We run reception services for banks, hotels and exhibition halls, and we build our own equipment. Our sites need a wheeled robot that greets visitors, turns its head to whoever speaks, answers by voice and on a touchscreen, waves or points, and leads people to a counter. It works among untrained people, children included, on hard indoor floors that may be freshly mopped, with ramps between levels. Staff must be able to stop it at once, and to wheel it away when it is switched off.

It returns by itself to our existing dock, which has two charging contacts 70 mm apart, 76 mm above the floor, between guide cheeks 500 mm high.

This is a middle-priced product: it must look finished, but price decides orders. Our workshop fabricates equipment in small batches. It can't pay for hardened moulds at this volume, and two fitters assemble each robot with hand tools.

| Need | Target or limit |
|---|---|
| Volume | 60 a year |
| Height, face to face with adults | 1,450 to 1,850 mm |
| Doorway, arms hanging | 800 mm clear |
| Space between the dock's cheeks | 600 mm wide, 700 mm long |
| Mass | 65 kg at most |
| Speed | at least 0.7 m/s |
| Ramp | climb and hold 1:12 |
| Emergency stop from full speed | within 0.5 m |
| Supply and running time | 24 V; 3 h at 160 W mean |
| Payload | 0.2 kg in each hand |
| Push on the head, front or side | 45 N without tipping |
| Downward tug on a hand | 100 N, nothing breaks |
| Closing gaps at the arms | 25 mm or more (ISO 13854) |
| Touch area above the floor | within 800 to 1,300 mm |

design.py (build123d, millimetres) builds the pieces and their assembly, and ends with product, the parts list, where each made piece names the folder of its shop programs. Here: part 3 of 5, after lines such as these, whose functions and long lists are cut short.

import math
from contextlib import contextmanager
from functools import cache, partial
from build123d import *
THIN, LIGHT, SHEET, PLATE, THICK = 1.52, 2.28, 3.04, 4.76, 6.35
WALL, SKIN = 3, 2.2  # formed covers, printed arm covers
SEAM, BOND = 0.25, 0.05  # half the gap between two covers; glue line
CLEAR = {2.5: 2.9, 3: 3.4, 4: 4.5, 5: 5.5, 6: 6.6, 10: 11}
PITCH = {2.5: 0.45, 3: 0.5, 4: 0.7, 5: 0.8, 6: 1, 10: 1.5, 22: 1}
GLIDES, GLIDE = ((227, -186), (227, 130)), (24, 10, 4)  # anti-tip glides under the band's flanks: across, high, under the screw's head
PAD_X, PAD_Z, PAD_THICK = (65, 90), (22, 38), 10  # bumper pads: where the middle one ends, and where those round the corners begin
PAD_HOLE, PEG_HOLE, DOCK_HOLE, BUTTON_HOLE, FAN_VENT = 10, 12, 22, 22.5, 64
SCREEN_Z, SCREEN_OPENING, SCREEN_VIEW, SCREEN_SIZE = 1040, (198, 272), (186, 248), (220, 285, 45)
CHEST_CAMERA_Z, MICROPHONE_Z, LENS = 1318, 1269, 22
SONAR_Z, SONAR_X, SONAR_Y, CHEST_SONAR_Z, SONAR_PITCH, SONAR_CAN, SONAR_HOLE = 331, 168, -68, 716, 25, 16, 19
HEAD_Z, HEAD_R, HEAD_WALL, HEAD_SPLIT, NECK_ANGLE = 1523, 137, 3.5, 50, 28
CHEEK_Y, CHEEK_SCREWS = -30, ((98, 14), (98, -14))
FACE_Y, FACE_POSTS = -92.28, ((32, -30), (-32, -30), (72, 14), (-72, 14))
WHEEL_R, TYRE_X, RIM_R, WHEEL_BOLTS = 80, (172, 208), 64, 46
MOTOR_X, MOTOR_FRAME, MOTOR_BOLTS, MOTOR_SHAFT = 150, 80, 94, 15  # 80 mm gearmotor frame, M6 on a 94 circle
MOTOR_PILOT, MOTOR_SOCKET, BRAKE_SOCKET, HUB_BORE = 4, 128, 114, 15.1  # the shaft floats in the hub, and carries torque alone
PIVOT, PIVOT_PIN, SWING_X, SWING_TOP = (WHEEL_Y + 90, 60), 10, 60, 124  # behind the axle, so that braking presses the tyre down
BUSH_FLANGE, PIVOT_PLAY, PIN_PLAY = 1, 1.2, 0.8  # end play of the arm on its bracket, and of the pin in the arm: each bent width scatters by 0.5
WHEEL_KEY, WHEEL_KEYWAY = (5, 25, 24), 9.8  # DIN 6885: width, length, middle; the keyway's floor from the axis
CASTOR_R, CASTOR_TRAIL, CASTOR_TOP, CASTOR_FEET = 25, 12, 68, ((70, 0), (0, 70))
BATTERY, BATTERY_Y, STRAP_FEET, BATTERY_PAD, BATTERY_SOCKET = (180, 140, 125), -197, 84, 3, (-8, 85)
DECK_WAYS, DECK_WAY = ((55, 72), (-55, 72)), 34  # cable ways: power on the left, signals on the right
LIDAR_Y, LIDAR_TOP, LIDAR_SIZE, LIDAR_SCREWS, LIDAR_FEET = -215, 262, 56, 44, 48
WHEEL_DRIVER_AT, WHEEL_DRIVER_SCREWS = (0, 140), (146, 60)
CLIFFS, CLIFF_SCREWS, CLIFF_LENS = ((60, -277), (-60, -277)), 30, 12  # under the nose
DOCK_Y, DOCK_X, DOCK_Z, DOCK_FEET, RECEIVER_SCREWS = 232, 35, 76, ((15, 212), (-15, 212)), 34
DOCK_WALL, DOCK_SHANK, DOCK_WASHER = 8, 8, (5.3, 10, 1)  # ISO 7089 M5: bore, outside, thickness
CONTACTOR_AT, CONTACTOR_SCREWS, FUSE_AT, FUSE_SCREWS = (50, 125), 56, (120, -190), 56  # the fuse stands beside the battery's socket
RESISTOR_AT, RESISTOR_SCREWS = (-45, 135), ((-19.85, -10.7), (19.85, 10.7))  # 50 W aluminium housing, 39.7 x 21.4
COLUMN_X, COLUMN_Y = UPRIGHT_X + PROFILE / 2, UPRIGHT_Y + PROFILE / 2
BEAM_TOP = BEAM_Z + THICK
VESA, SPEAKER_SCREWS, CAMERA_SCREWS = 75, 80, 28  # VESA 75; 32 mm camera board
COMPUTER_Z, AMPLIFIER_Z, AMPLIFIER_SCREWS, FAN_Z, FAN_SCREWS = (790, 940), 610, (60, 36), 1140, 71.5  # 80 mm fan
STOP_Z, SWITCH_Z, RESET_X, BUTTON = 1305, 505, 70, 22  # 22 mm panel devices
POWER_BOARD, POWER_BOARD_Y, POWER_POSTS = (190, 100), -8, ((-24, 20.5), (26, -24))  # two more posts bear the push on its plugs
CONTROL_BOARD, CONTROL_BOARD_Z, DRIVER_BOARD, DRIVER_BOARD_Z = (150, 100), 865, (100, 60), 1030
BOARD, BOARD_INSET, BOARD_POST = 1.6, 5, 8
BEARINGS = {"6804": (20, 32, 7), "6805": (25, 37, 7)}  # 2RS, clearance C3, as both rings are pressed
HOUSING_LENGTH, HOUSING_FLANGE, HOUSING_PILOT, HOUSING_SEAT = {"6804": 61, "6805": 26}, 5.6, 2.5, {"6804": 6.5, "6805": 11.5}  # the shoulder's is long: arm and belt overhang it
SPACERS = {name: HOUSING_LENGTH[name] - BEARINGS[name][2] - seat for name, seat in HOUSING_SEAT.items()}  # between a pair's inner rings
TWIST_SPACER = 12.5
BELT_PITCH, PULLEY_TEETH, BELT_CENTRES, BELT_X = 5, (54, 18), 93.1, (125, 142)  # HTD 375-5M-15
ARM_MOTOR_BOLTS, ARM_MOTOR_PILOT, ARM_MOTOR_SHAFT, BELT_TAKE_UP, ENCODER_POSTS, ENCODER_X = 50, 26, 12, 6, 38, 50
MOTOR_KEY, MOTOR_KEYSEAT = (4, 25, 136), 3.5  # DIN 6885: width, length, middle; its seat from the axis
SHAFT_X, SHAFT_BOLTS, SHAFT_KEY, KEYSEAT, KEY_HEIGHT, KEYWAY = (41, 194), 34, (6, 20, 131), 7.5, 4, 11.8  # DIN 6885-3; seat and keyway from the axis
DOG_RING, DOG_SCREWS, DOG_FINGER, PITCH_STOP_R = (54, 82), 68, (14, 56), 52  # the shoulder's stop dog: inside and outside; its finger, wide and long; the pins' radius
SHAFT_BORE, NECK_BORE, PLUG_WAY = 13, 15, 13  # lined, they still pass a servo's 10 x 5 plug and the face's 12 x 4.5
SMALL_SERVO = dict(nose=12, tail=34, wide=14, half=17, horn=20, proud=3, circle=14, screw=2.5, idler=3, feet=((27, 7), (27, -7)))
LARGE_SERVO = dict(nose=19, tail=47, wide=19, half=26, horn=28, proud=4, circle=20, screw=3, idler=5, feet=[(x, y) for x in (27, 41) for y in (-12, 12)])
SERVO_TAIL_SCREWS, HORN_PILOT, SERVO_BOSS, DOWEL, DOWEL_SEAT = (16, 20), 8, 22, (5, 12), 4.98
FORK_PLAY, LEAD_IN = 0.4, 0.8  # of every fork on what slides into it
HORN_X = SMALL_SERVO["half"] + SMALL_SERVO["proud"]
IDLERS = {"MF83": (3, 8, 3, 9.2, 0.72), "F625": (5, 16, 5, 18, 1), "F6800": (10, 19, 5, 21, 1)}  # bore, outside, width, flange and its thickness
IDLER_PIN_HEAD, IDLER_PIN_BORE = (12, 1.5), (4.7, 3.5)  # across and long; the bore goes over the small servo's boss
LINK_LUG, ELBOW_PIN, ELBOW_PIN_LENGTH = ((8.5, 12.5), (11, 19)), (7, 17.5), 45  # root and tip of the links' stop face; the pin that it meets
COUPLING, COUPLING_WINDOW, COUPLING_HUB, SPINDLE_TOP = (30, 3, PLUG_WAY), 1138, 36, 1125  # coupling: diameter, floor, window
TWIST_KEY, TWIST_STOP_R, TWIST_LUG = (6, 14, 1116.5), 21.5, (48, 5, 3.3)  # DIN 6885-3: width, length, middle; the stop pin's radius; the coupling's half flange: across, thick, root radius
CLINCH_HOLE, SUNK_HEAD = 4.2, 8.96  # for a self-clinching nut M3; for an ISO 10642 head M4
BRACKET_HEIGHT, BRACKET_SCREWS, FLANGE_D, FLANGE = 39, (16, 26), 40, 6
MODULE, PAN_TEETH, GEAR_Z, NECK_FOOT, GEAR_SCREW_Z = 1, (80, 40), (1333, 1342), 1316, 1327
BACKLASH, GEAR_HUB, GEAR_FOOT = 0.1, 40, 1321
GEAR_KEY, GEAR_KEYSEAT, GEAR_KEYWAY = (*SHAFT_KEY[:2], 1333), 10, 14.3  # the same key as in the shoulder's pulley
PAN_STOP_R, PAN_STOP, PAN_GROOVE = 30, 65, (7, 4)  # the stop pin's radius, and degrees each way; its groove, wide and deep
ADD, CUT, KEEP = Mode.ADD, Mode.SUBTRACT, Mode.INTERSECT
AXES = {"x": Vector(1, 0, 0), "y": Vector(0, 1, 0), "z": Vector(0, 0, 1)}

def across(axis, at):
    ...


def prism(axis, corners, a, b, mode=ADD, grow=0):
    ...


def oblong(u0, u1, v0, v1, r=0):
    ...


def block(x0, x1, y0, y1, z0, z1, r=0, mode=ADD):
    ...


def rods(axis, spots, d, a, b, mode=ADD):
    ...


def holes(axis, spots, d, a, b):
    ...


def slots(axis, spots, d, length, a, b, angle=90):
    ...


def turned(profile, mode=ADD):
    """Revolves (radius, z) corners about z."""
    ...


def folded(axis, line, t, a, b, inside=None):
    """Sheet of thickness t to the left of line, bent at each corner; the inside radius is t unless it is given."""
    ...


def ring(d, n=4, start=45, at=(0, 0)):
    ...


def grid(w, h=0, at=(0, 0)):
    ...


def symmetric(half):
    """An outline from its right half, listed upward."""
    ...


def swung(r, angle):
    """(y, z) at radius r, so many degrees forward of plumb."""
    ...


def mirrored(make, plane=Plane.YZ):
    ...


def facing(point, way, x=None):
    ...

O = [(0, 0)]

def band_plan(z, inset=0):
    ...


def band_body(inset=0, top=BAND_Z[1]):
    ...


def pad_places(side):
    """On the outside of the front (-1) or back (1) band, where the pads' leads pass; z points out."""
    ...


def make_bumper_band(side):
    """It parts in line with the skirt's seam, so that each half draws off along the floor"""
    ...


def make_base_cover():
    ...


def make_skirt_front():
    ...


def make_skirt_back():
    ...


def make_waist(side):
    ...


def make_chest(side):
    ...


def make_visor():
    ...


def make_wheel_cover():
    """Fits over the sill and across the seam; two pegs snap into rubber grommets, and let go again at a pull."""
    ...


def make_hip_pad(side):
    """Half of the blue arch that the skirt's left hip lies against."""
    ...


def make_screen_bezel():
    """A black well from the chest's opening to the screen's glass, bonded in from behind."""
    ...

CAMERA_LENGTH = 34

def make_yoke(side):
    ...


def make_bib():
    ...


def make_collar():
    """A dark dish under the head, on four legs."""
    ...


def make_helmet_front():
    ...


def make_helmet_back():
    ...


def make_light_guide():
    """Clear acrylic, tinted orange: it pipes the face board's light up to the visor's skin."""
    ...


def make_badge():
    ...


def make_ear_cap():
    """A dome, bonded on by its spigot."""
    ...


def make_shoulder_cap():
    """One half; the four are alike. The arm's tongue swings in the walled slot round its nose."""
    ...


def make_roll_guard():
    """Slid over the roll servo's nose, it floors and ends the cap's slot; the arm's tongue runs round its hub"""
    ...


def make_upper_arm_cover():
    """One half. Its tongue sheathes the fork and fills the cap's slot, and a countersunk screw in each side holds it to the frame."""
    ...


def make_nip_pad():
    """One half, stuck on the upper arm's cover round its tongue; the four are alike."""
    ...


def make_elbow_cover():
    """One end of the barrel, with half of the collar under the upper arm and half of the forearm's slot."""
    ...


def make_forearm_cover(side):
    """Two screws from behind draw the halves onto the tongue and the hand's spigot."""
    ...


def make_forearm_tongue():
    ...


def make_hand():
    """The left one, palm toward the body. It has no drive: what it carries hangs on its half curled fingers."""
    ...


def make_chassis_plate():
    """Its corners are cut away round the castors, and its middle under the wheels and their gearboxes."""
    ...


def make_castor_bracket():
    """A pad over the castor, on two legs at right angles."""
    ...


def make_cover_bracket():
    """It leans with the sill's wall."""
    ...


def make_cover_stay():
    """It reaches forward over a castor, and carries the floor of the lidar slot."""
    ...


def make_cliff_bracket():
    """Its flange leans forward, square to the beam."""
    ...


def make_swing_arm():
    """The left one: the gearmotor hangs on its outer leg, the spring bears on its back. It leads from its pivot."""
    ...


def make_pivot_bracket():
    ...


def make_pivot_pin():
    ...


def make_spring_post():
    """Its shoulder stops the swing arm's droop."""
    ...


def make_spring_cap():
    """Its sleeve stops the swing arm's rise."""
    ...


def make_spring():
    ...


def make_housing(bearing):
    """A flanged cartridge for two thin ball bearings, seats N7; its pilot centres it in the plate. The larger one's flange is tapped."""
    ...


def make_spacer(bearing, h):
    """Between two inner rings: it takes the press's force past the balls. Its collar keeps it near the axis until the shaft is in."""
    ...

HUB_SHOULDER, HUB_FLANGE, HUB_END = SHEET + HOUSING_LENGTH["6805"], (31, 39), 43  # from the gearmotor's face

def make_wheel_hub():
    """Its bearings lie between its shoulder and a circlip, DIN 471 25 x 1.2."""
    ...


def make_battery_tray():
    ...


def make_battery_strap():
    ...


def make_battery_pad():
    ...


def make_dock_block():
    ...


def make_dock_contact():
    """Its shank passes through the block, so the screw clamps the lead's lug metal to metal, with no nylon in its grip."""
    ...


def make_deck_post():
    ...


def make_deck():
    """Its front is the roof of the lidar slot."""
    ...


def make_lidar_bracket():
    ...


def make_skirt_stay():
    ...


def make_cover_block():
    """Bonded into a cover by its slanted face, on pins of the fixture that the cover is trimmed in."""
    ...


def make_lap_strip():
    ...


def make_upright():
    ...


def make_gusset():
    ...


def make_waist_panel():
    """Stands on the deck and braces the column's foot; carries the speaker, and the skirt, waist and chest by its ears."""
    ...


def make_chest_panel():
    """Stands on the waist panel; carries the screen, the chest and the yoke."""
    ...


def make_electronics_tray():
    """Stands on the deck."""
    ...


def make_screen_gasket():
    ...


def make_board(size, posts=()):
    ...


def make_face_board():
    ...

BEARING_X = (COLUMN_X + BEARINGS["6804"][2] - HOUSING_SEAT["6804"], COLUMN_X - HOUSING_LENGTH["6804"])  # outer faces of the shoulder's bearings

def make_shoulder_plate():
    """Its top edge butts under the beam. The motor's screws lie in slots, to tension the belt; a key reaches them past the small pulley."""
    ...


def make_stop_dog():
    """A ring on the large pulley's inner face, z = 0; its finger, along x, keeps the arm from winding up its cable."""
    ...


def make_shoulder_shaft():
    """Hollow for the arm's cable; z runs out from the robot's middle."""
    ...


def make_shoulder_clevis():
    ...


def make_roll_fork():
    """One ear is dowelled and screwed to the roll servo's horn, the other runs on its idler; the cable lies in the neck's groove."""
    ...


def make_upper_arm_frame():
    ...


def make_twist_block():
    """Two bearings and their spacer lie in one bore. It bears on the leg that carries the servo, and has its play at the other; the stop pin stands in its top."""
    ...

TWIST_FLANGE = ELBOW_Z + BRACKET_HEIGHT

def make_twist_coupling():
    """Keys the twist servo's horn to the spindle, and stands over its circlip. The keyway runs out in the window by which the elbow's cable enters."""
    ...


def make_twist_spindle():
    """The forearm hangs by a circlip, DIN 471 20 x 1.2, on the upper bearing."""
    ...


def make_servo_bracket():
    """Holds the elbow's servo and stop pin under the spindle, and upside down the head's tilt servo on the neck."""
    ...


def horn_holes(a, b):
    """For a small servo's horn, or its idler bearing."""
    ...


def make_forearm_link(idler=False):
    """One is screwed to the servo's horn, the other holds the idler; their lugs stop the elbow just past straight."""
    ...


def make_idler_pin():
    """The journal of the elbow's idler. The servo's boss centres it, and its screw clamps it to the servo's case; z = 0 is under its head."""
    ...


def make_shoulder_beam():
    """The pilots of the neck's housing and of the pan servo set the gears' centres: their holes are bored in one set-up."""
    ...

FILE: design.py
def gear_teeth(teeth, z0, z1):
    """Involute, 20 degrees; each wheel gives half of the backlash."""
    pitch = MODULE * teeth / 2
    base, tip, root = pitch * math.cos(math.radians(20)), pitch + MODULE, pitch - 1.25 * MODULE
    involute = lambda r: math.sqrt(max(r / base, 1) ** 2 - 1) - math.acos(min(base / r, 1))
    half = lambda r: (math.pi * MODULE - BACKLASH) / (4 * pitch) + involute(pitch) - involute(r)
    at = lambda r, a: (r * math.cos(a), r * math.sin(a))
    with BuildSketch(across("z", z0)) as s:
        with BuildLine():
            for k in range(teeth):
                a, b = 2 * math.pi * k / teeth, 2 * math.pi * (k + 1) / teeth
                for way in (-1, 1):
                    ThreePointArc(*[at(r, a + way * half(r)) for r in (root, pitch, tip)])
                Line(at(tip, a - half(tip)), at(tip, a + half(tip)))
                Line(at(root, a + half(root)), at(root, b - half(root)))
        make_face()
    extrude(s.sketch, amount=z1 - z0, dir=(0, 0, 1))


NECK_BEARING_Z = BEAM_TOP + HOUSING_SEAT["6805"] - BEARINGS["6805"][2]
PINION_HUB, PINION_LENGTH = 5.5, 16


def pan_groove():
    """The beam's pin runs in it, so that the pinion with the only encoder never makes a whole turn."""
    end = PAN_STOP - math.degrees((PAN_GROOVE[0] - DOWEL[0]) / 2 / PAN_STOP_R)
    with BuildSketch(across("z", GEAR_Z[1])) as s:
        SlotArc(Edge.make_three_point_arc(*[swung(PAN_STOP_R, a) for a in (-end, 0, end)]), PAN_GROOVE[0])
    return s.sketch


def make_pan_gear():
    """Keyed to the neck post, between the lower bearing's inner ring and a circlip."""
    r, top = BEARINGS["6805"][0] / 2 + 0.02, NECK_BEARING_Z
    with BuildPart() as p:
        gear_teeth(PAN_TEETH[0], *GEAR_Z)
        turned([(0, GEAR_Z[1]), (17, GEAR_Z[1]), (17, top - 1.5), (14.2, top - 1.5), (14.2, top), (0, top)])
        rods("z", O, GEAR_HUB, GEAR_FOOT, GEAR_Z[0])
        turned([(0, GEAR_FOOT), (r, GEAR_FOOT), (r, top - 0.4), (r + 0.4, top), (0, top)], CUT)
        block(0, GEAR_KEYWAY, -GEAR_KEY[0] / 2, GEAR_KEY[0] / 2, GEAR_FOOT, top, mode=CUT)
        holes("x", [(0, GEAR_SCREW_Z)], 4, 0, GEAR_HUB)  # a set screw on the key takes up its play
        extrude(pan_groove(), amount=PAN_GROOVE[1], dir=(0, 0, -1), mode=CUT)
    return p.part


def make_pan_pinion():
    with BuildPart() as p:
        gear_teeth(PAN_TEETH[1], PINION_HUB, PINION_LENGTH)
        rods("z", O, SMALL_SERVO["horn"], 0, PINION_HUB)
        holes("z", O, HORN_PILOT, 0, PINION_LENGTH)
        holes("z", ring(SMALL_SERVO["circle"]), CLEAR[2.5], 0, PINION_LENGTH)
    return p.part


def make_neck_post():
    """Its groove is for a circlip, DIN 471 25 x 1.2."""
    r, bore, z, seat, groove = BEARINGS["6805"][0] / 2 + 0.005, NECK_BORE / 2, HEAD_Z - BRACKET_HEIGHT, BEAM_TOP + HOUSING_LENGTH["6805"], 11.95
    with BuildPart() as p:
        turned([(bore, NECK_FOOT), (r - 0.5, NECK_FOOT), (r, NECK_FOOT + 0.5), (r, GEAR_FOOT - 1.3), (groove, GEAR_FOOT - 1.3), (groove, GEAR_FOOT), (r, GEAR_FOOT),
                (r, seat), (13.5, seat), (13.5, z - FLANGE), (FLANGE_D / 2, z - FLANGE), (FLANGE_D / 2, z), (8.95, z), (8.95, z + 1.5), (8.45, z + 2), (bore, z + 2)])
        holes("z", grid(*BRACKET_SCREWS), 3, z - FLANGE, z)
        slots("x", [(0, GEAR_KEY[2])], *GEAR_KEY[:2], GEAR_KEYSEAT, 15)
    return p.part


def make_head_cheek():
    """Two of them, on the tilt servo's horn and idler, carry the face board and the helmet."""
    x, end, r = HORN_X + LIGHT, CHEEK_SCREWS[0][0] + 8, 11.5
    with BuildPart() as p:
        folded("z", [(end, CHEEK_Y), (x, CHEEK_Y), (x, r)], LIGHT, -37, 37)
        prism("x", [(-40, -37), (-22, -37), (0, -r - 3), (r, -r, 8), (r, r, 8), (0, r + 3), (-22, 37), (-40, 37)], 0, 120, KEEP)
        prism("y", [(0, -37), (45, -37), (end, -21, 4), (end, 21, 4), (45, 37), (0, 37)], -40, 20, KEEP)
        horn_holes(HORN_X, x)
        holes("y", CHEEK_SCREWS, 3.2, -40, -20)
        holes("y", [(u, s * v) for u, v in FACE_POSTS[::2] for s in (1, -1)], CLEAR[3], -40, -20)
    return p.part


# ================================================================ Bought parts, to their outside sizes
HEADS = {"ISO4762": {2.5: (4.5, 2.5, 2), 3: (5.5, 3, 2.5), 4: (7, 4, 3), 5: (8.5, 5, 4), 6: (10, 6, 5)},
         "ISO7380": {2.5: (4.7, 1.4, 1.5), 3: (5.7, 1.65, 2), 4: (7.6, 2.2, 2.5), 5: (9.5, 2.75, 3), 6: (10.5, 3.3, 4)},
         "ISO10642": {3: (6.72, 1.86, 2), 4: (SUNK_HEAD, 2.48, 2.5)}, "ISO4026": {4: (4, 0, 2)}, "TAPPING": {2.2: (4.2, 1.8, 0), 2.9: (5.5, 2.4, 0)}}  # across, high, key


def hexagon(af, z0, z1, mode=ADD):
    prism("z", ring(af / math.cos(math.pi / 6), 6, 0), z0, z1, mode)


def make_screw(standard, d, length):
    across_head, h, key = HEADS[standard][d]
    r, c, w = d / 2, 0.12 * d, across_head / 2
    head = {"ISO4762": [(r, 0), (w, 0), (w, 0.9 * h), (0.9 * w, h)], "ISO10642": [(r, -h), (w, 0)], "ISO4026": [(r, 0)]}.get(standard, [(r, 0), (w, 0), (w, 0.2 * h), (0.8 * w, 0.65 * h), (0.45 * w, h)])
    top, tip = head[-1][1], [(0.1 * d, -length), (r, 0.8 * d - length)] if standard == "TAPPING" else [(r - c, -length), (r, c - length)]
    with BuildPart() as p:
        turned([(0, -length), *tip, *head, (0, top)])
        if key:
            hexagon(key, top - 0.45 * d, top, CUT)
        else:
            for u, v in ((0.45 * d, 0.1 * d), (0.1 * d, 0.45 * d)):
                block(-u, u, -v, v, 0.4 * h, h, mode=CUT)
    return p.part


def make_dowel(length=DOWEL[1]):
    with BuildPart() as p:
        rods("z", O, DOWEL[0], 0, length)
        chamfer(p.edges().filter_by(GeomType.CIRCLE), 0.5)
    return p.part


def make_deck_grommet():
    """z = 0 is the deck's underside."""
    r = DECK_WAY / 2
    with BuildPart() as p:
        turned([(r - 2.5, -2), (r + 0.5, -2), (r + 1.5, 0), (r, 0), (r, PLATE), (r + 3, PLATE), (r + 3, PLATE + 2), (r - 2.5, PLATE + 2)])
    return p.part


def make_clinch_nut():
    """Its serrated shank stands down from z = 0."""
    with BuildPart() as p:
        turned([(1.5, -1.5), (CLINCH_HOLE / 2 + 0.01, -1.5), (CLINCH_HOLE / 2 + 0.01, 0), (3.15, 0), (3.15, 1.5), (1.5, 1.5)])
    return p.part


def make_peg_grommet():
    """z = 0 is the cover's outside."""
    r = PEG_HOLE / 2 - BOND
    with BuildPart() as p:
        turned([(4, 0.5), (r, 0.5), (r, WALL + 0.6), (r + 2, WALL + 0.6), (r + 2, WALL + 2), (4, WALL + 2)])
    return p.part


def make_tube(inside, outside, z0, z1):
    with BuildPart() as p:
        rods("z", O, outside, z0, z1)
        holes("z", O, inside, z0, z1)
    return p.part


def make_bearing_ring(name, outer):
    bore, d, w = BEARINGS[name]
    with BuildPart() as p:
        turned(oblong(bore / 2 + 2.2, d / 2, 0, w, 0.3) if outer else oblong(bore / 2, bore / 2 + 1.9, 0, w, 0.3))
    return p.part


def make_idler_ring(name, outer):
    """The flange stands on z = 0, the bearing goes down from it."""
    bore, d, w, flange, lip = IDLERS[name]
    middle = (bore + d) / 4 - 0.3
    with BuildPart() as p:
        if outer:
            turned([(middle + 0.15, lip - w), (d / 2, lip - w), (d / 2, 0), (flange / 2, 0), (flange / 2, lip - 0.1), (middle + 0.15, lip - 0.1)])
        else:
            turned(oblong(bore / 2, middle - 0.15, lip - w, lip))
    return p.part

def make_flanged_bush():
    r = PIVOT_PIN / 2
    with BuildPart() as p:
        turned([(r + 0.02, -SHEET), (r + 1, -SHEET), (r + 1, 0), (r + 4, 0), (r + 4, BUSH_FLANGE), (r + 0.02, BUSH_FLANGE)])
    return p.part


def make_clip(groove, outside, thick, gap):
    with BuildPart() as p:
        add(make_tube(groove, outside, 0, thick))
        block(0, outside, -gap / 2, gap / 2, 0, thick, mode=CUT)
    return p.part


def make_key(width, length, height):
    """DIN 6885 A; it lies along z and stands out along x."""
    with BuildPart() as p:
        with BuildSketch(Plane.YZ):
            SlotOverall(length, width, rotation=90)
        extrude(amount=height)
    return p.part


def make_lock_nut():
    with BuildPart() as p:
        hexagon(16, 0, 8.4)
        rods("z", O, 15, 8.4, 11.4)
        holes("z", O, 10, 0, 12)
    return p.part


def make_t_nut():
    """z = 0 is the section's face; the slot runs along y."""
    with BuildPart() as p:
        prism("y", symmetric([(3.4, -5.1), (5, -3.5), (5, -1.8), (2.95, -1.8), (2.95, -0.6)]), -5, 5)
        holes("z", O, 5, -6, 0)
    return p.part


STUD, STANDOFF_BORE = 6, 7


def make_standoff(d, length, stud):
    with BuildPart() as p:
        hexagon(HEADS["ISO4762"][d][0], 0, length)
        if stud:
            rods("z", O, d, -STUD, 0)
        else:
            holes("z", O, d, 0, STANDOFF_BORE)
        holes("z", O, d, length - STANDOFF_BORE, length)
    return p.part


def socket(place, w=10, h=5):
    """A keyed socket sunk into a face."""
    with Locations(place):
        Box(w, h, 8, mode=CUT)
        with Locations((0, h / 2, 0)):
            Box(2, 2, 8, mode=CUT)


def make_castor_top():
    with BuildPart() as p:
        rods("z", O, 36, CASTOR_TOP - 7, CASTOR_TOP)
        rods("z", O, 10, CASTOR_TOP, CASTOR_TOP + 18)
        rods("z", O, 10, CASTOR_TOP - 12, CASTOR_TOP - 7)
        rods("z", O, 18, CASTOR_TOP - 14, CASTOR_TOP - 12)
    return p.part


def make_castor_fork():
    top = CASTOR_TOP - 7.1
    with BuildPart() as p:
        prism("x", [(-17, top), (19, top), (CASTOR_TRAIL + 9, CASTOR_R - 8, 6), (CASTOR_TRAIL - 8, CASTOR_R - 8, 6), (-17, top - 12)], -13, 13)
        block(-10.2, 10.2, -30, 40, 0, top - 4.8, mode=CUT)
        holes("z", O, 10.1, 50, 70)
        rods("x", [(CASTOR_TRAIL, CASTOR_R)], 6, -15, 15)
    return p.part


def make_castor_wheel():
    with BuildPart() as p:
        turned([(3.05, -10), (8, -10), (8, -7), (18, -7), (18, -9), (CASTOR_R, -9, 4), (CASTOR_R, 9, 4), (18, 9), (18, 7), (8, 7), (8, 10), (3.05, 10)])
    return p.part


def make_glide():
    """It hangs from z = 0, and its taper rides up a sill."""
    d, h, floor = GLIDE
    with BuildPart() as p:
        turned([(CLEAR[4] / 2, 0), (d / 2, 0), (d / 2, -floor), (d / 2 - 5, -h, 2), (4.25, -h), (4.25, -floor), (CLEAR[4] / 2, -floor)])
    return p.part


def make_wheel_motor():
    h = MOTOR_FRAME / 2
    with BuildPart() as p:
        block(-h, h, -h, h, -46, 0, 6)
        block(-h, h, -h, h, -103, -46, 22)
        rods("z", O, 60, -140, -103)  # brake and encoder
        rods("z", O, BEARINGS["6805"][1] - 0.03, 0, MOTOR_PILOT)
        chamfer(p.edges().group_by(Axis.Z)[-1], 0.5)
        socket(facing((30, 0, -MOTOR_SOCKET), (1, 0, 0), (0, 1, 0)), 16, 7)
        socket(facing((30, 0, -BRAKE_SOCKET), (1, 0, 0), (0, 1, 0)), 8, 4)
        holes("z", O, MOTOR_SHAFT + 0.1, -20.1, MOTOR_PILOT)
        holes("z", O, 40.2, -20.1, -9.9)
        holes("z", ring(MOTOR_BOLTS), 6, -14, 0)
    return p.part


def make_wheel_motor_shaft():
    with BuildPart() as p:
        rods("z", O, MOTOR_SHAFT - 0.03, -20, HUB_END - 3)
        chamfer(p.edges().group_by(Axis.Z)[-1], 0.5)
        rods("z", O, 40, -20, -10)
        slots("x", [(0, WHEEL_KEY[2])], *WHEEL_KEY[:2], MOTOR_SHAFT / 2 - 3, 10)
    return p.part


def make_wheel_rim():
    z0, z1 = (x - MOTOR_X for x in TYRE_X)
    with BuildPart() as p:
        turned([(15, HUB_FLANGE[1]), (RIM_R - 4, HUB_FLANGE[1]), (RIM_R - 4, z0), (RIM_R, z0), (RIM_R, z1), (RIM_R - 4, z1), (RIM_R - 4, HUB_END), (15, HUB_END)])
        holes("z", ring(WHEEL_BOLTS), CLEAR[5], z0, z1)
        holes("z", ring(88, 8, 0), 20, z0, z1)
    return p.part


def make_tyre():
    z0, z1 = (x - MOTOR_X for x in TYRE_X)
    with BuildPart() as p:
        turned([(RIM_R, z0), (WHEEL_R, z0, 8), (WHEEL_R, z1, 8), (RIM_R, z1)])
    return p.part


def make_battery():
    w, d, h = BATTERY
    with BuildPart() as p:
        block(-w / 2, w / 2, -d / 2, d / 2, 0, h, 8)
        chamfer(p.edges().group_by(Axis.Z)[0], 2)
        socket(facing((w / 2, *BATTERY_SOCKET), (1, 0, 0), (0, 1, 0)), 16, 8)
    return p.part


def make_wheel_driver():
    with BuildPart() as p:
        block(-80, 80, -45, 45, 0, 4, 3)
        block(-64, 64, -45, 45, 4, 26, 3)
        for k in range(-5, 6):
            block(11 * k - 1, 11 * k + 1, -25, 45, 26, 36)
        for x in (-48, -24, 0, 24, 48):
            socket(facing((x, -36, 26), (0, 0, 1), (1, 0, 0)), 16, 7)
        holes("z", grid(*WHEEL_DRIVER_SCREWS), CLEAR[4], 0, 4)
    return p.part


def make_cliff_sensor():
    with BuildPart() as p:
        block(-19, 19, -6, 6, 0, 2, 2)
        block(-10, 10, -6, 6, 2, 18, 1)
        rods("z", O, 10, -3, 0)
        holes("z", grid(CLIFF_SCREWS), CLEAR[3], 0, 2)
        for x in (-5, 5):  # in, and on to the next
            socket(Pos(x, 0, 18), 7, 4)
    return p.part


def make_dock_receiver():
    with BuildPart() as p:
        block(-21, 21, -6, 6, 0, 2, 2)
        block(-12, 12, -10, 10, 0, 12, 2)
        turned([(0, 12), (9, 12), (9, 18, 4), (0, 18)])
        holes("z", grid(RECEIVER_SCREWS), 3.2, 0, 2)
        for x in (-5, 5):
            socket(facing((x, 10, 6), (0, 1, 0), (1, 0, 0)), 7, 4)
    return p.part


def make_contactor():
    with BuildPart() as p:
        block(-34, 34, -12, 12, 0, 3, 5)
        rods("z", O, 42, 0, 52)
        rods("z", grid(20), 8, 52, 60)
        holes("z", grid(CONTACTOR_SCREWS), CLEAR[4], 0, 3)
        socket(facing((0, -21, 35), (0, -1, 0), (1, 0, 0)), 8, 4)
    return p.part


def make_brake_resistor():
    with BuildPart() as p:
        block(-25, 25, -14.5, 14.5, 0, 2.5, 1)
        block(-25, 25, -7.5, 7.5, 2.5, 16)
        rods("x", [(0, 9)], 3, -36, 36)  # terminals
        holes("z", RESISTOR_SCREWS, 3.2, 0, 2.5)
    return p.part


def make_fuse_holder():
    with BuildPart() as p:
        block(-34, 34, -12, 12, 0, 3, 5)
        block(-22, 22, -12, 12, 3, 24, 3)
        rods("z", grid(30), 8, 24, 30)
        holes("z", grid(FUSE_SCREWS), CLEAR[4], 0, 3)
    return p.part


def make_lidar():
    """It hangs head down from z = 0."""
    h = LIDAR_SIZE / 2
    with BuildPart() as p:
        block(-h, h, -h, h, -28, 0, 4)
        turned([(0, -28), (27, -28), (26, -64, 3), (0, -64)])
        holes("z", grid(LIDAR_SCREWS, LIDAR_SCREWS), 3, -7, 0)
        socket(facing((0, h, -9), (0, 1, 0), (1, 0, 0)))
    return p.part


SONAR_DEPTH = 21


def make_sonar():
    with BuildPart() as p:
        rods("z", grid(SONAR_PITCH), SONAR_CAN, -13, -1)
        block(-22.5, 22.5, -10, 10, -14.6, -13, 1)
        block(-14, 14, -4, 4, -SONAR_DEPTH, -14.6)
        for x in (-7, 7):  # in, and on to the next
            socket(facing((x, 0, -SONAR_DEPTH), (0, 0, -1), (1, 0, 0)), 10, 4)
    return p.part


def make_bumper_pad(side, x0, x1):
    """A length of switching edge as it lies on the front (-1) or back (1) band, between two values of x."""
    with BuildPart() as p:
        loft([band_plan(z, -PAD_THICK) for z in PAD_Z], ruled=True)
        fillet(p.edges().group_by(Axis.Z)[0] + p.edges().group_by(Axis.Z)[-1], 3)
        block(x0, x1, side * 2, side * 400, *PAD_Z, mode=KEEP)
        add(band_body(), mode=CUT)
        for where in pad_places(side):
            if x0 < where.position.X < x1:
                socket(where, 6, 4)
    return p.part


def make_screen():
    w, h, d = SCREEN_SIZE
    with BuildPart() as p:
        block(-w / 2, w / 2, -h / 2, h / 2, 22, d, 4)
        block(-85, 85, -110, 110, 0, 22, 6)
        holes("z", grid(VESA, VESA), 4, 0, 9)
        for x in (-30, 30):
            socket(facing((x, -85, 0), (0, 0, -1), (1, 0, 0)), 14, 6)
    return p.part


def make_speaker():
    with BuildPart() as p:
        block(-54, 54, -54, 54, 0, 64, 12)
        turned([(0, 52), (12, 50), (44, 62), (48, 62), (48, 65), (0, 65)], CUT)
        holes("z", grid(SPEAKER_SCREWS, SPEAKER_SCREWS), 4, 0, 9)
        socket(facing((0, 54, 15), (0, 1, 0), (1, 0, 0)), 8, 4)
    return p.part


def make_computer():
    with BuildPart() as p:
        rods("z", grid(VESA, VESA), 10, 0, 4)
        block(-58, 58, -56, 56, 4, 40, 6)
        for k in range(-6, 7):
            block(8 * k - 1, 8 * k + 1, -50, 50, 40, 48)
        holes("z", grid(VESA, VESA), 4, 0, 9)
        for s in (1, -1):
            for y in (-36, -12, 12, 36):
                socket(facing((s * 58, y, 22), (s, 0, 0), (0, 1, 0)), 14, 6)
    return p.part


def make_amplifier():
    with BuildPart() as p:
        block(-40, 40, -26, 26, 0, 24, 3)
        holes("z", grid(*AMPLIFIER_SCREWS), 3, 0, 7)
        for s in (1, -1):
            for y in (-12, 12):
                socket(facing((s * 40, y, 12), (s, 0, 0), (0, 1, 0)))
    return p.part


def make_fan():
    with BuildPart() as p:
        block(-40, 40, -40, 40, 0, 25, 4)
        holes("z", O, 76, 0, 25)
        rods("z", O, 32, 2, 23)
        with PolarLocations(26.5, 7):
            with Locations(Pos(0, 0, 12) * Rot(40, 0, 0)):
                Box(23.5, 20, 1.2)
        holes("z", grid(FAN_SCREWS, FAN_SCREWS), 4, 0, 25)
    return p.part


def make_camera():
    """The board's front is z = 0; the lens looks along z."""
    with BuildPart() as p:
        block(-16, 16, -16, 16, -1.6, 0, 1)
        block(-8, 8, -8, 8, 0, 8)
        turned([(0, 8), (7, 8), (7, 18), (LENS / 2, 20), (LENS / 2, CAMERA_LENGTH), (8, CAMERA_LENGTH), (6, CAMERA_LENGTH - 2), (0, CAMERA_LENGTH - 1)])
        block(-6, 6, -4, 4, -7, -1.6)
        socket(facing((0, 0, -7), (0, 0, -1), (1, 0, 0)), 8, 4)
        holes("z", grid(CAMERA_SCREWS, CAMERA_SCREWS), 2.4, -2, 0)
    return p.part


def make_microphone():
    with BuildPart() as p:
        rods("z", O, 8, -7, -0.5)
    return p.part


def make_panel_button(knob):
    """A 22 mm panel device: the stop button's mushroom, or the flat face of the main switch, the keys and the charging socket's cap."""
    with BuildPart() as p:
        turned([(0, -32), (9.5, -32), (9.5, -14), (BUTTON / 2, -14), (BUTTON / 2, 0), (14.5, 0), (14.5, 3), (9, 3), (9, 12), (knob / 2, 12), (knob / 2, 20, 4), (0, 22)] if knob > BUTTON else
               [(0, -32), (9.5, -32), (9.5, -14), (BUTTON / 2, -14), (BUTTON / 2, 0), (14.5, 0), (13, 3), (knob / 2, 3), (knob / 2, 4), (0, 4)])
        socket(facing((0, 0, -32), (0, 0, -1), (1, 0, 0)))
    return p.part


def make_panel_nut():
    with BuildPart() as p:
        hexagon(26, 0, 4)
        holes("z", O, BUTTON, 0, 4)
    return p.part


def make_arm_motor():
    with BuildPart() as p:
        turned([(0, -98), (17, -98), (17, -84), (20, -84), (20, -42), (21, -42), (21, 0), (ARM_MOTOR_PILOT / 2, 0), (ARM_MOTOR_PILOT / 2, 4), (0, 4)])
        block(-22, 22, -22, 22, -9, 0, 3)
        holes("z", O, ARM_MOTOR_SHAFT + 0.1, -10.1, 4)
        holes("z", ring(ARM_MOTOR_BOLTS), 4, -9, 0)
        socket(facing((-17, 0, -91), (-1, 0, 0), (0, 1, 0)))
    return p.part


PINCH_X = BELT_X[1] + 5.5  # the small pulley's set screw, which only keeps it from sliding


def make_arm_motor_shaft():
    with BuildPart() as p:
        rods("z", O, ARM_MOTOR_SHAFT - 0.02, -10, PINCH_X + 4 - COLUMN_X)
        chamfer(p.edges().group_by(Axis.Z)[-1], 0.5)
        slots("y", [(0, MOTOR_KEY[2] - COLUMN_X)], *MOTOR_KEY[:2], MOTOR_KEYSEAT, ARM_MOTOR_SHAFT)
    return p.part


def pulley_radius(teeth):
    return teeth * BELT_PITCH / (2 * math.pi) - 0.57


def make_pulley(teeth):
    """HTD 5M; z runs out from the robot's middle. The small one alone has flanges, so the belt slides onto the large one."""
    r, (z0, z1) = pulley_radius(teeth), BELT_X
    with BuildPart() as p:
        rods("z", O, 2 * r, z0, z1 + 1)
        holes("z", ring(2 * r - 1.2, teeth, 0), 3.1, z0, z1 + 1)
        if teeth == PULLEY_TEETH[0]:
            rods("z", O, 23.4, BEARING_X[0], z0)
            rods("z", O, 30, BEARING_X[0] + 1.5, z0)
            holes("z", O, 20.03, 100, 160)
            block(0, KEYWAY, -SHAFT_KEY[0] / 2, SHAFT_KEY[0] / 2, 100, 160, mode=CUT)
            holes("z", ring(52, 6, 30), 16, 100, 160)
            holes("z", ring(DOG_SCREWS, 6, 0), 4, z0, z0 + 10)
        else:
            for z in (z0 - 1, z1):
                rods("z", O, round(2 * r + 4.5), z, z + 1)
            rods("z", O, 24, z1, PINCH_X + 4.5)
            holes("z", O, ARM_MOTOR_SHAFT, 100, 160)
            block(-MOTOR_KEY[0] / 2, MOTOR_KEY[0] / 2, 0, 7.8, 100, 160, mode=CUT)
            holes("x", [(0, PINCH_X)], 4, 0, 13)
    return p.part


def make_belt():
    """The small pulley lies toward -x."""
    big, small = (pulley_radius(n) for n in PULLEY_TEETH)
    a = math.asin((big - small) / BELT_CENTRES)
    with BuildPart() as p:
        for grow, mode in ((1.7, ADD), (0, CUT)):
            touch = lambda x, r, s: (x - (r + grow) * math.sin(a), s * (r + grow) * math.cos(a))
            with BuildSketch(across("z", BELT_X[0] + 1)):
                with BuildLine():
                    ThreePointArc(touch(0, big, -1), (big + grow, 0), touch(0, big, 1))
                    ThreePointArc(touch(-BELT_CENTRES, small, 1), (-BELT_CENTRES - small - grow, 0), touch(-BELT_CENTRES, small, -1))
                    for s in (1, -1):
                        Line(touch(0, big, s), touch(-BELT_CENTRES, small, s))
                make_face()
            extrude(amount=15, dir=(0, 0, 1), mode=mode)
    return p.part


def make_encoder():
    with BuildPart() as p:
        prism("z", symmetric([(20, -22, 8), (20, 22, 8)]), -5, 0)
        block(-6, 6, -ENCODER_POSTS - 5, ENCODER_POSTS + 5, -5, 0, 3)
        block(-26, -16, -7, 7, -8, 0)
        holes("z", O, 28.4, -8, 0)
        holes("z", grid(0, 2 * ENCODER_POSTS), CLEAR[3], -5, 0)
        socket(facing((-26, 0, -4), (-1, 0, 0), (0, 1, 0)), 10, 4)
    return p.part


def make_servo_case(servo):
    """The horn is toward +z, the idler's boss toward -z, the tail toward +x; the bus goes in at one socket and on from the other: in the small one's sides, in the large one's tail."""
    nose, tail, wide, half = (servo[k] for k in ("nose", "tail", "wide", "half"))
    end = -half - servo["proud"]
    with BuildPart() as p:
        prism("z", [(-nose, -wide, nose / 2), (tail, -wide, 2), (tail, wide, 2), (-nose, wide, nose / 2)], -half, half)
        chamfer(p.edges().group_by(Axis.Z)[0] + p.edges().group_by(Axis.Z)[-1], LEAD_IN)
        if servo is SMALL_SERVO:
            rods("z", O, SERVO_BOSS - 0.02, half, -end - 0.5)
        rods("z", O, servo["idler"] + (1.6 if servo is SMALL_SERVO else 4), end, -half)
        holes("z", O, servo["horn"] + 0.2, half - 8.1, -end)
        holes("z", O, servo["idler"], end, end + 10)
        for s in (1, -1):
            holes("z", servo["feet"], 3, s * half, s * (half - 8))
            socket(facing((tail - 14, s * wide, 0), (0, s, 0), (1, 0, 0)) if servo is SMALL_SERVO else facing((tail, s * 8, 0), (1, 0, 0), (0, 0, 1)))
        if servo is SMALL_SERVO:
            holes("x", grid(*SERVO_TAIL_SCREWS), 3, tail, tail - 5)
    return p.part


def make_servo_horn(servo):
    face = servo["half"] + servo["proud"]
    with BuildPart() as p:
        rods("z", O, servo["horn"], servo["half"] - 8, face)
        if servo is SMALL_SERVO:
            rods("z", O, HORN_PILOT - 0.04, face, face + 2)
        else:
            holes("z", O, DOWEL[0] + 0.02, face - 9, face)
        holes("z", ring(servo["circle"]), servo["screw"], face - 8, face)
    return p.part


# ================================================================ The pieces
WHITE, BLUE, BLACK, STEEL, ALUMINIUM = "#f0f0f2 paint", "#1c3490 paint", "#1a1a1c plastic", "zinc steel", "aluminium"
S235, AL5052, AL6061, C45 = "mild steel S235", "aluminium 5052-H32", "aluminium 6061-T6", "steel C45"
PIECES = {}


def made(name, make, material, finish, **more):
    PIECES[name] = make, dict(folder=name.lower().replace(" ", "_").replace("-", "_"), material=material, finish=finish, **more)


def bought(name, make, sold_as, grams=None, finish=BLACK, material="ABS", **more):
    PIECES[name] = make, dict(bought=sold_as, **(dict(grams=grams, finish=finish, material=material) if grams else {}), **more)


def threads(d, spots, z0, z1, male=False):
    return [{"male": male, "d": d, "pitch": PITCH[d], "from": [*s, z0], "to": [*s, z1]} for s in spots]


def servo_threads(servo):
    half, end = servo["half"], -servo["half"] - servo["proud"]
    tail = [{"male": False, "d": 3, "pitch": PITCH[3], "from": [servo["tail"], *s], "to": [servo["tail"] - 5, *s]} for s in grid(*SERVO_TAIL_SCREWS)]
    return threads(3, servo["feet"], half, half - 8) + threads(3, servo["feet"], -half, 8 - half) + threads(servo["idler"], O, end, end + 10) + (tail if servo is SMALL_SERVO else [])


def screw_name(standard, d, length):
    kind = {"ISO4762": "Cap screw M", "ISO7380": "Button screw M", "ISO10642": "Countersunk screw M", "ISO4026": "Set screw M", "TAPPING": "Tapping screw "}[standard]
    name = f"{kind}{d}x{length}"
    bought(name, partial(make_screw, standard, d, length), f"{standard} {'' if standard == 'TAPPING' else 'M'}{d}x{length}")
    return name


def standoff_name(d, length, stud=True):
    name = f"Standoff M{d}x{length}"
    bought(name, partial(make_standoff, d, length, stud), f"hexagon standoff M{d} x {length}, {'male and female' if stud else 'both ends female'}", round(0.018 * d * d * length + 0.4, 1), "brass", "brass C360",
           threads=threads(d, O, 0, -STUD if stud else STANDOFF_BORE, stud) + threads(d, O, length, length - STANDOFF_BORE))
    return name

def list_pieces():
    made("Bumper band front", partial(make_bumper_band, -1), "ABS", BLACK)
    made("Bumper band back", partial(make_bumper_band, 1), "ABS", BLACK)
    for name, make, finish in (("Base cover", make_base_cover, WHITE), ("Skirt front", make_skirt_front, WHITE), ("Skirt back", make_skirt_back, WHITE), ("Waist front", partial(make_waist, -1), BLUE),
                               ("Waist back", partial(make_waist, 1), BLUE), ("Chest front", partial(make_chest, -1), BLUE), ("Chest back", partial(make_chest, 1), BLUE)):
        made(name, make, "ABS", finish)
    made("Cover block", make_cover_block, "ABS", "white plastic")
    made("Lap strip", make_lap_strip, "ABS", "white plastic")
    for name, make, finish in (
            ("Wheel cover left", make_wheel_cover, BLUE), ("Wheel cover right", partial(mirrored, make_wheel_cover), BLUE),
            ("Hip pad left front", partial(make_hip_pad, -1), BLUE), ("Hip pad right front", partial(mirrored, partial(make_hip_pad, -1)), BLUE),
            ("Hip pad left back", partial(make_hip_pad, 1), BLUE), ("Hip pad right back", partial(mirrored, partial(make_hip_pad, 1)), BLUE),
            ("Screen bezel", make_screen_bezel, BLACK), ("Yoke front", partial(make_yoke, -1), WHITE), ("Yoke back", partial(make_yoke, 1), WHITE), ("Bib", make_bib, BLUE), ("Collar", make_collar, BLACK),
            ("Visor", make_visor, "#202024 paint"), ("Helmet front", make_helmet_front, WHITE), ("Helmet back", make_helmet_back, WHITE), ("Brow badge", make_badge, BLUE), ("Ear cap", make_ear_cap, WHITE),
            ("Shoulder cap", make_shoulder_cap, WHITE), ("Roll guard", make_roll_guard, WHITE), ("Upper arm cover", make_upper_arm_cover, WHITE),
            ("Upper arm cover mirrored", partial(mirrored, make_upper_arm_cover, Plane.XZ), WHITE), ("Elbow cover left", make_elbow_cover, BLUE), ("Elbow cover right", partial(mirrored, make_elbow_cover), BLUE),
            ("Forearm front", partial(make_forearm_cover, -1), WHITE), ("Forearm back", partial(make_forearm_cover, 1), WHITE), ("Forearm tongue", make_forearm_tongue, WHITE),
            ("Hand left", make_hand, WHITE), ("Hand right", partial(mirrored, make_hand), WHITE), ("Dock block", make_dock_block, BLACK)):
        made(name, make, "PA12", finish)
    PIECES["Ear cap blue"] = make_ear_cap, {**PIECES["Ear cap"][1], "finish": BLUE}  # the right one
    made("Light guide", make_light_guide, "acrylic", "#f09030 plastic")
    for name, make in (("Chassis plate", make_chassis_plate), ("Castor bracket", make_castor_bracket), ("Swing arm left", make_swing_arm), ("Swing arm right", partial(mirrored, make_swing_arm)),
                       ("Pivot bracket", make_pivot_bracket), ("Battery tray", make_battery_tray), ("Battery strap", make_battery_strap), ("Lidar bracket", make_lidar_bracket)):
        made(name, make, S235, "dark grey paint")
    for name, make in (("Gusset", make_gusset), ("Skirt stay", make_skirt_stay), ("Cover stay", make_cover_stay), ("Cover bracket", make_cover_bracket), ("Cliff bracket", make_cliff_bracket),
                       ("Waist panel", make_waist_panel), ("Chest panel", make_chest_panel), ("Electronics tray", make_electronics_tray),
                       ("Shoulder clevis", make_shoulder_clevis), ("Upper arm frame", make_upper_arm_frame), ("Servo bracket", make_servo_bracket), ("Head cheek", make_head_cheek)):
        made(name, make, AL5052, ALUMINIUM)
    for name, make in (("Shoulder plate", make_shoulder_plate), ("Shoulder beam", make_shoulder_beam), ("Deck post", make_deck_post), ("Housing 6804", partial(make_housing, "6804")), ("Housing 6805", partial(make_housing, "6805")),
                       ("Twist block", make_twist_block), ("Twist coupling", make_twist_coupling), ("Pan gear", make_pan_gear), ("Spring cap", make_spring_cap),
                       ("Spacer 6804", partial(make_spacer, "6804", TWIST_SPACER)), ("Spacer 6805", partial(make_spacer, "6805", SPACERS["6805"])), ("Shoulder spacer", partial(make_spacer, "6804", SPACERS["6804"]))):
        made(name, make, AL6061, ALUMINIUM)
    made("Deck", make_deck, AL6061, "black anodised aluminium")
    made("Roll fork", make_roll_fork, AL6061, "black anodised aluminium")
    made("Upright", make_upright, "aluminium 6063-T6", ALUMINIUM)
    for name, make in (("Twist spindle", make_twist_spindle), ("Forearm link", make_forearm_link), ("Forearm idler link", partial(make_forearm_link, True))):
        made(name, make, "aluminium 7075-T6", ALUMINIUM)
    made("Neck post", make_neck_post, "aluminium 7075-T6", "black anodised aluminium")
    for name, make in (("Wheel hub", make_wheel_hub), ("Shoulder shaft", make_shoulder_shaft), ("Pivot pin", make_pivot_pin), ("Spring post", make_spring_post), ("Idler pin", make_idler_pin)):
        made(name, make, C45, "blackened steel")
    made("Stop dog", make_stop_dog, S235, "blackened steel")
    made("Pan pinion", make_pan_pinion, "acetal (POM)", "white plastic")
    made("Dock contact", make_dock_contact, "copper", "nickel")
    made("Wheel spring", make_spring, "spring steel", "blackened steel")
    made("Battery pad", make_battery_pad, "foam", "black foam")
    made("Nip pad", make_nip_pad, "foam", "#f0f0f2 plastic")
    made("Screen gasket", make_screen_gasket, "foam", "black foam")
    for name, make in (("Power board", partial(make_board, POWER_BOARD, POWER_POSTS)), ("Control board", partial(make_board, CONTROL_BOARD)), ("Shoulder board", partial(make_board, DRIVER_BOARD)), ("Face board", make_face_board)):
        made(name, make, "FR4", "green")

    metal, light = dict(finish=STEEL, material=S235), dict(finish=ALUMINIUM, material=AL6061)
    dark, rubber = dict(finish="black anodised aluminium", material=AL6061), dict(finish="black rubber", material="rubber")
    for name in BEARINGS:
        for word, outer in (("outer", True), ("inner", False)):
            bought(f"Bearing {name} {word} ring", partial(make_bearing_ring, name, outer), f"BEARING {name}")
    for name, (bore, d, w, *_) in IDLERS.items():
        for word, outer in (("outer", True), ("inner", False)):
            bought(f"Idler {name} {word} ring", partial(make_idler_ring, name, outer), f"flanged ball bearing {name}-2RS, {bore} x {d} x {w}", round(d * d * w / (400 if outer else 900), 1), "steel", "bearing steel 100Cr6")
    unit = "swivel castor 50 mm, polyurethane wheel, M10 stem, 40 kg"
    bought("Castor top", make_castor_top, unit, 70, **metal, threads=threads(10, O, CASTOR_TOP, CASTOR_TOP + 18, True))
    bought("Castor fork", make_castor_fork, unit, 80, **metal)
    bought("Castor wheel", make_castor_wheel, unit, 35, "grey plastic", "TPU")
    unit = "brushless DC motor 24 V 60 W, 3000 rpm, 0.191 N m, geared 30:1, with Hall sensors, 500-line encoder and spring-applied brake 0.12 N m"
    bought("Wheel motor", make_wheel_motor, unit, 1900, **dark, threads=threads(6, ring(MOTOR_BOLTS), 0, -14))
    bought("Wheel motor shaft", make_wheel_motor_shaft, unit, 90, "steel", C45)
    unit = "drive wheel 160 x 36, solid rubber on aluminium"
    bought("Wheel rim", make_wheel_rim, unit, 240, **light)
    bought("Tyre", make_tyre, unit, 290, **rubber)
    unit = "DC motor 24 V 25 W, 3000 rpm, with 100:1 planetary gearhead, 10 N m, 12 mm keyed shaft for 600 N across it"
    bought("Shoulder motor", make_arm_motor, unit, 600, **metal, threads=threads(4, ring(ARM_MOTOR_BOLTS), 0, -9))
    bought("Shoulder motor shaft", make_arm_motor_shaft, unit, 40, "steel", C45)
    for name, servo, unit, grams in (("Large servo", LARGE_SERVO, "bus servo 24 V 12 W, 300:1, 360 deg travel, 8 N m, 60 deg/s, RS-485, 12-bit magnetic encoder, steel gears, torque limit", 280),
                                     ("Small servo", SMALL_SERVO, "bus servo 24 V 6 W, 250:1, 360 deg travel, 2.5 N m, 120 deg/s, RS-485, 12-bit magnetic encoder, steel gears, torque limit", 90)):
        face = servo["half"] + servo["proud"]
        bought(name, partial(make_servo_case, servo), unit, grams, **dark, threads=servo_threads(servo))
        bought(f"{name} horn", partial(make_servo_horn, servo), unit, grams // 12, **light, threads=threads(servo["screw"], ring(servo["circle"]), face, face - 8))
    unit = "through-bore magnetic encoder, 12 bit absolute, 5 V, 20 mm bore"
    bought("Encoder", make_encoder, unit, 14)
    bought("Encoder ring", partial(make_tube, 20, 28, -7, 0), unit, 12, **metal)
    bought("Large pulley", partial(make_pulley, PULLEY_TEETH[0]), "timing pulley HTD 54-5M-15 without flanges, bore 20 with keyway, six side holes M4", 220, **light, threads=threads(4, ring(DOG_SCREWS, 6, 0), BELT_X[0], BELT_X[0] + 10))
    bought("Small pulley", partial(make_pulley, PULLEY_TEETH[1]), "timing pulley HTD 18-5M-15, bore 12 with keyway", 35, **light,
           threads=[{"male": False, "d": 4, "pitch": PITCH[4], "from": [12, 0, PINCH_X], "to": [ARM_MOTOR_SHAFT / 2, 0, PINCH_X]}])
    bought("Belt", make_belt, "timing belt HTD 375-5M-15", 22, **rubber)
    bought("Wheel key", partial(make_key, *WHEEL_KEY[:2], 5), "parallel key DIN 6885 A 5 x 5 x 25", 4.7, "steel", C45)
    bought("Pulley key", partial(make_key, *SHAFT_KEY[:2], KEY_HEIGHT), "parallel key DIN 6885 A 6 x 4 x 20", 3.5, "steel", C45)
    bought("Twist key", partial(make_key, *TWIST_KEY[:2], KEY_HEIGHT), "parallel key DIN 6885 A 6 x 4 x 14", 2.4, "steel", C45)
    bought("Motor key", partial(make_key, *MOTOR_KEY[:2], 4), "parallel key DIN 6885 A 4 x 4 x 25", 3, "steel", C45)
    bought("Circlip", partial(make_clip, 19, 23.4, 1.2, 3), "circlip DIN 471 20 x 1.2", 1.3, "blackened steel", "spring steel", flexible=True)
    bought("Hub circlip", partial(make_clip, 23.9, 28.4, 1.2, 3), "circlip DIN 471 25 x 1.2", 1.9, "blackened steel", "spring steel", flexible=True)
    bought("Dowel", make_dowel, f"ISO2338 {DOWEL[0]}x{DOWEL[1]}")
    bought("Elbow stop pin", partial(make_dowel, ELBOW_PIN_LENGTH), f"ISO2338 {DOWEL[0]}x{ELBOW_PIN_LENGTH}")
    bought("E-clip", partial(make_clip, 8, 16, 1, 6.5), "DIN6799 8")
    bought("Pivot bush", make_flanged_bush, "flanged plain bush 10 x 12 x 4", 0.5, "grey plastic", "acetal (POM)")
    for name, bore, span in (("Shoulder liner", SHAFT_BORE, (SHAFT_X[0], SHAFT_X[1] + 2.5)), ("Twist liner", SHAFT_BORE, (TWIST_FLANGE - 2, SPINDLE_TOP)), ("Neck liner", NECK_BORE, (NECK_FOOT, HEAD_Z - BRACKET_HEIGHT + 2))):
        length = span[1] - span[0]  # it keeps the cables from chafing in the hollow shaft
        bought(name, partial(make_tube, bore - 1, bore - 0.1, *span), f"nylon cable sleeve {bore} x {bore - 1}, {length:g} long", round(bore * length / 650, 1), "white plastic", "PA6")
    bought("Washer M5", partial(make_tube, *DOCK_WASHER[:2], 0, DOCK_WASHER[2]), "ISO7089 M5")
    bought("Lock nut", make_lock_nut, "ISO7040 M10")
    bought("T-nut", make_t_nut, "spring-ball T-nut M5 for slot 6", 2.2, **metal, threads=threads(5, O, -0.6, -5.1))
    bought("Insert", partial(make_tube, 4, 5, -8, 0), "INSERT M4x8")
    bought("Clinch nut", make_clinch_nut, "self-clinching nut M3, knurled shank", 0.4, **metal, threads=threads(3, O, 1.5, -1.5))
    bought("Deck grommet", make_deck_grommet, "open rubber grommet 29 x 34, for 5 mm plate", 4, **rubber)
    bought("Peg grommet", make_peg_grommet, "flanged rubber grommet 8 x 12", 0.5, **rubber)
    bought("Battery", make_battery, "lithium iron phosphate pack 24 V 20 Ah, with protection board and thermistor", 4700, "blue plastic")
    bought("Wheel driver", make_wheel_driver, "two-channel brushless motor driver 24 V, 2 x 10 A, CAN, with safe-torque-off input", 420, **dark)
    bought("Brake resistor", make_brake_resistor, "wirewound resistor 6.8 ohm 50 W, aluminium housed", 35, **light)
    bought("Anti-tip glide", make_glide, "tapered nylon glide 24 x 10, for a screw M4", 4, material="PA6")
    bought("Contactor", make_contactor, "DC contactor 50 A, coil 24 V 3 W, with auxiliary contact", 180)
    bought("Main fuse", make_fuse_holder, "MIDI fuse 30 A in its holder", 45)
    bought("Cliff sensor", make_cliff_sensor, "infrared time-of-flight cliff sensor 5 V, I2C, 2 deg beam", 6)
    bought("Dock receiver", make_dock_receiver, "two-eyed infrared receiver for the dock's beacon, 5 V, I2C", 7)
    bought("Lidar", make_lidar, "2D lidar 905 nm, 20 m, 12 V 3 W", 170, threads=threads(3, grid(LIDAR_SCREWS, LIDAR_SCREWS), 0, -7))
    bought("Sonar", make_sonar, "ultrasonic ranger 5 V, I2C, two 16 mm transducers", 9)
    bought("Sonar sleeve", partial(make_tube, SONAR_CAN - 0.5, SONAR_HOLE + 0.5, -8, 0), "rubber sleeve 15.5 x 19.5 x 8", 0.8, **rubber)
    for name, side, x0, x1, length in (("middle", -1, -PAD_X[0], PAD_X[0], 130), ("left", -1, PAD_X[1], 300, 440), ("right", -1, -300, -PAD_X[1], 440), ("back", 1, -300, 300, 950)):
        bought(f"Bumper pad {name}", partial(make_bumper_pad, side, x0, x1), f"self-adhesive safety edge switch 16 x {PAD_THICK}, {length} long", length // 8, **rubber)
    bought("Touchscreen", make_screen, "open-frame touchscreen 12.1 inch, 12 V 12 W, VESA 75", 1500, "#2c2c30 plastic", threads=threads(4, grid(VESA, VESA), 0, 9))
    bought("Speaker", make_speaker, "boxed loudspeaker 4 inch, 8 ohm 15 W", 480, threads=threads(4, grid(SPEAKER_SCREWS, SPEAKER_SCREWS), 0, 9))
    for name, unit in (("Navigation computer", "fanless computer 12 V 20 W, VESA 75"), ("Dialogue computer", "fanless computer 12 V 15 W with Wi-Fi and remote receiver, VESA 75")):
        bought(name, make_computer, unit, 560, **dark, threads=threads(4, grid(VESA, VESA), 0, 9))
    bought("Amplifier", make_amplifier, "class D audio amplifier 12 V 10 W", 90, **dark, threads=threads(3, grid(*AMPLIFIER_SCREWS), 0, 7))
    bought("Fan", make_fan, "fan 80 x 25, 12 V 1.5 W", 75, threads=threads(4, grid(FAN_SCREWS, FAN_SCREWS), 0, 25))
    bought("Camera", make_camera, "USB camera 1280 x 720, 5 V, 32 mm board, M12 lens with hood", 18)
    bought("Microphone", make_microphone, "electret microphone 8 mm", 1)
    bought("Stop button", partial(make_panel_button, 40), "emergency stop button 22 mm, latching, two NC contacts 24 V 3 A", 45, "red plastic", threads=threads(BUTTON, O, 0, -14, True))
    bought("Main switch", partial(make_panel_button, 18), "latching push switch 22 mm, 24 V 20 A", 35, **metal, threads=threads(BUTTON, O, 0, -14, True))
    bought("Reset key", partial(make_panel_button, 18), "key switch 22 mm, spring return, 24 V 3 A", 40, **metal, threads=threads(BUTTON, O, 0, -14, True))
    bought("Brake release key", partial(make_panel_button, 18), "key switch 22 mm, latching, one NO and one NC contact 24 V 3 A", 40, **metal, threads=threads(BUTTON, O, 0, -14, True))
    bought("Charging socket", partial(make_panel_button, 18), "panel socket 22 mm with cap, three poles, 30 V 10 A", 25, threads=threads(BUTTON, O, 0, -14, True))
    bought("Panel nut", make_panel_nut, "panel nut M22 x 1", 5, **metal, threads=threads(BUTTON, O, 0, 4))


# ================================================================ Fitting: each call places copies and writes their step of the order
# Machine screws in the chassis, the column and every joint are set with medium thread-locker
PLACES, BODIES, JOINS, JOINTS, STEPS = {}, {"base": []}, [], [], [[]]
DRIVES, COUPLES, SPRINGS, STOPS, TOOLS, WHEELS, GROMMETS = [], [], [], [], [], [], {1: [], -1: []}
UP, DOWN, FRONT, BACK = Vector(0, 0, 1), Vector(0, 0, -1), Vector(0, -1, 0), Vector(0, 1, 0)
CAP, BUTTON_HEAD, TAPPING = "ISO4762", "ISO7380", "TAPPING"
HOME = Location()


def numbers(vector):
    return [round(v, 4) + 0 for v in Vector(vector)]


def heading(where):
    return where.z_axis.direction


def place(piece, where, body="base"):
    PLACES.setdefault(piece, []).append(where)
    name = f"{piece}-{len(PLACES[piece])}"
    BODIES.setdefault(body, []).append(name)
    return name


def step(names, way, travel):
    STEPS[-1].append({"put": list(names), "from": numbers(way), "travel": travel})
    return names


def put(piece, *wheres, body="base", way=None, travel=60, join=None):
    """Copies come from way, or along their own z; join is (copy, kind)."""
    names = step([place(piece, w, body) for w in wheres], way or heading(wheres[0]), travel)
    JOINS.extend([name, *join] for name in names if join)
    return names[0]


def put_unit(parts, way, travel=60):
    return step([place(*part) for part in parts], way, travel)


def screw(standard, d, length, where, spots=O, z=0, body="base"):
    """Screws at spots of a face; they go in against its z."""
    return put(screw_name(standard, d, length), *[where * Pos(*s, z) for s in spots], body=body, travel=length + 4)


def on(axis, at, way, spots):
    """Places at spots across an axis, looking along it (1) or against it (-1)."""
    return [facing(across(axis, at).from_local_coords(s), AXES[axis] * way) for s in spots]


def screws(standard, d, length, axis, at, way, spots, frame=HOME, body="base", well=0):
    return put(screw_name(standard, d, length), *[frame * w for w in on(axis, at, way, spots)], body=body, travel=length + 4 + well)


@contextmanager
def aside(name, way, travel):
    STEPS.append([])
    yield
    steps = STEPS.pop()
    STEPS[-1] += [{"group": name, "steps": steps}, {"put": ["@" + name], "from": numbers(way.normalized()), "travel": travel}]


def hinge(name, parent, child, at, axis, span=None, **more):
    JOINTS.append({"name": name, "type": "hinge", "on": parent, "moves": child, "at": numbers(at), "axis": numbers(axis), **({"range": list(span)} if span else {}), **more})


def drive(joint, by, rated, peak, speed, brake=False):
    DRIVES.append({"joint": joint, "by": by, "rated": rated, "peak": peak, "speed": speed, "brake": brake})


def fit_bearing(name, where, seat, bodies, way):
    outer, inner = put_unit([(f"Bearing {name} outer ring", where, bodies[0]), (f"Bearing {name} inner ring", where, bodies[1])], way, 30)
    JOINS.append([outer, seat, "press"])
    return inner


def fit_cartridge(name, label, where, bodies, spacer="Spacer 6805"):
    """A housing with its two bearings and their spacer, yet to be screwed to its plate; gives the inner rings."""
    w, seat, out = BEARINGS[name][2], HOUSING_SEAT[name], heading(where)
    with aside(f"{label} cartridge", out, 30):
        housing = put(f"Housing {name}", where, body=bodies[0])
        near = fit_bearing(name, where * Pos(0, 0, seat - w), housing, bodies, -out)
        put(spacer, where * Pos(0, 0, seat), body=bodies[1], travel=HOUSING_LENGTH[name])
        far = fit_bearing(name, where * Pos(0, 0, HOUSING_LENGTH[name] - w), housing, bodies, out)
    return near, far


def fit_servo(name, where, bodies, way, travel=70, turn=0):
    return put_unit([(name, where, bodies[0]), (f"{name} horn", where * Rot(0, 0, turn), bodies[1])], way, travel)


def fit_idler(name, where, seat, bodies, length, pin=False):
    """A flanged bearing in a link's eye, screwed to the servo's boss."""
    bore, *_, lip = IDLERS[name]
    outer, _ = put_unit([(f"Idler {name} outer ring", where, bodies[1]), (f"Idler {name} inner ring", where, bodies[0])], heading(where), 12)
    JOINS.append([outer, seat, "glue"])
    if pin:
        put("Idler pin", where * Pos(0, 0, lip), body=bodies[0], travel=12)
        screw(CAP, SMALL_SERVO["idler"], length, where, z=lip + IDLER_PIN_HEAD[1], body=bodies[0])
    else:
        screw(BUTTON_HEAD if bore > 3 else CAP, bore, length, where, z=lip, body=bodies[0])


def fit_board(name, where, spots, length=BOARD_POST, body="base", thin=0):
    """Sheet that is too thin to tap takes a screw from behind."""
    put(standoff_name(3, length, not thin), *[where * Pos(*s, 0) for s in spots], body=body, travel=12)
    if thin:
        put(screw_name(BUTTON_HEAD, 3, 6), *[where * Pos(*s, -thin) * Rot(180, 0, 0) for s in spots], body=body, travel=10)
    put(name, where * Pos(0, 0, length), body=body, travel=30)
    screw(BUTTON_HEAD, 3, 6, where, spots, length + BOARD, body)


def fit_blocks(cover, places):
    for where in places:
        name = put("Cover block", where, way=-where.x_axis.direction, travel=20, join=(cover, "glue"))
        put("Insert", where * Rot(180, 0, 0), travel=12, join=(name, "press"))
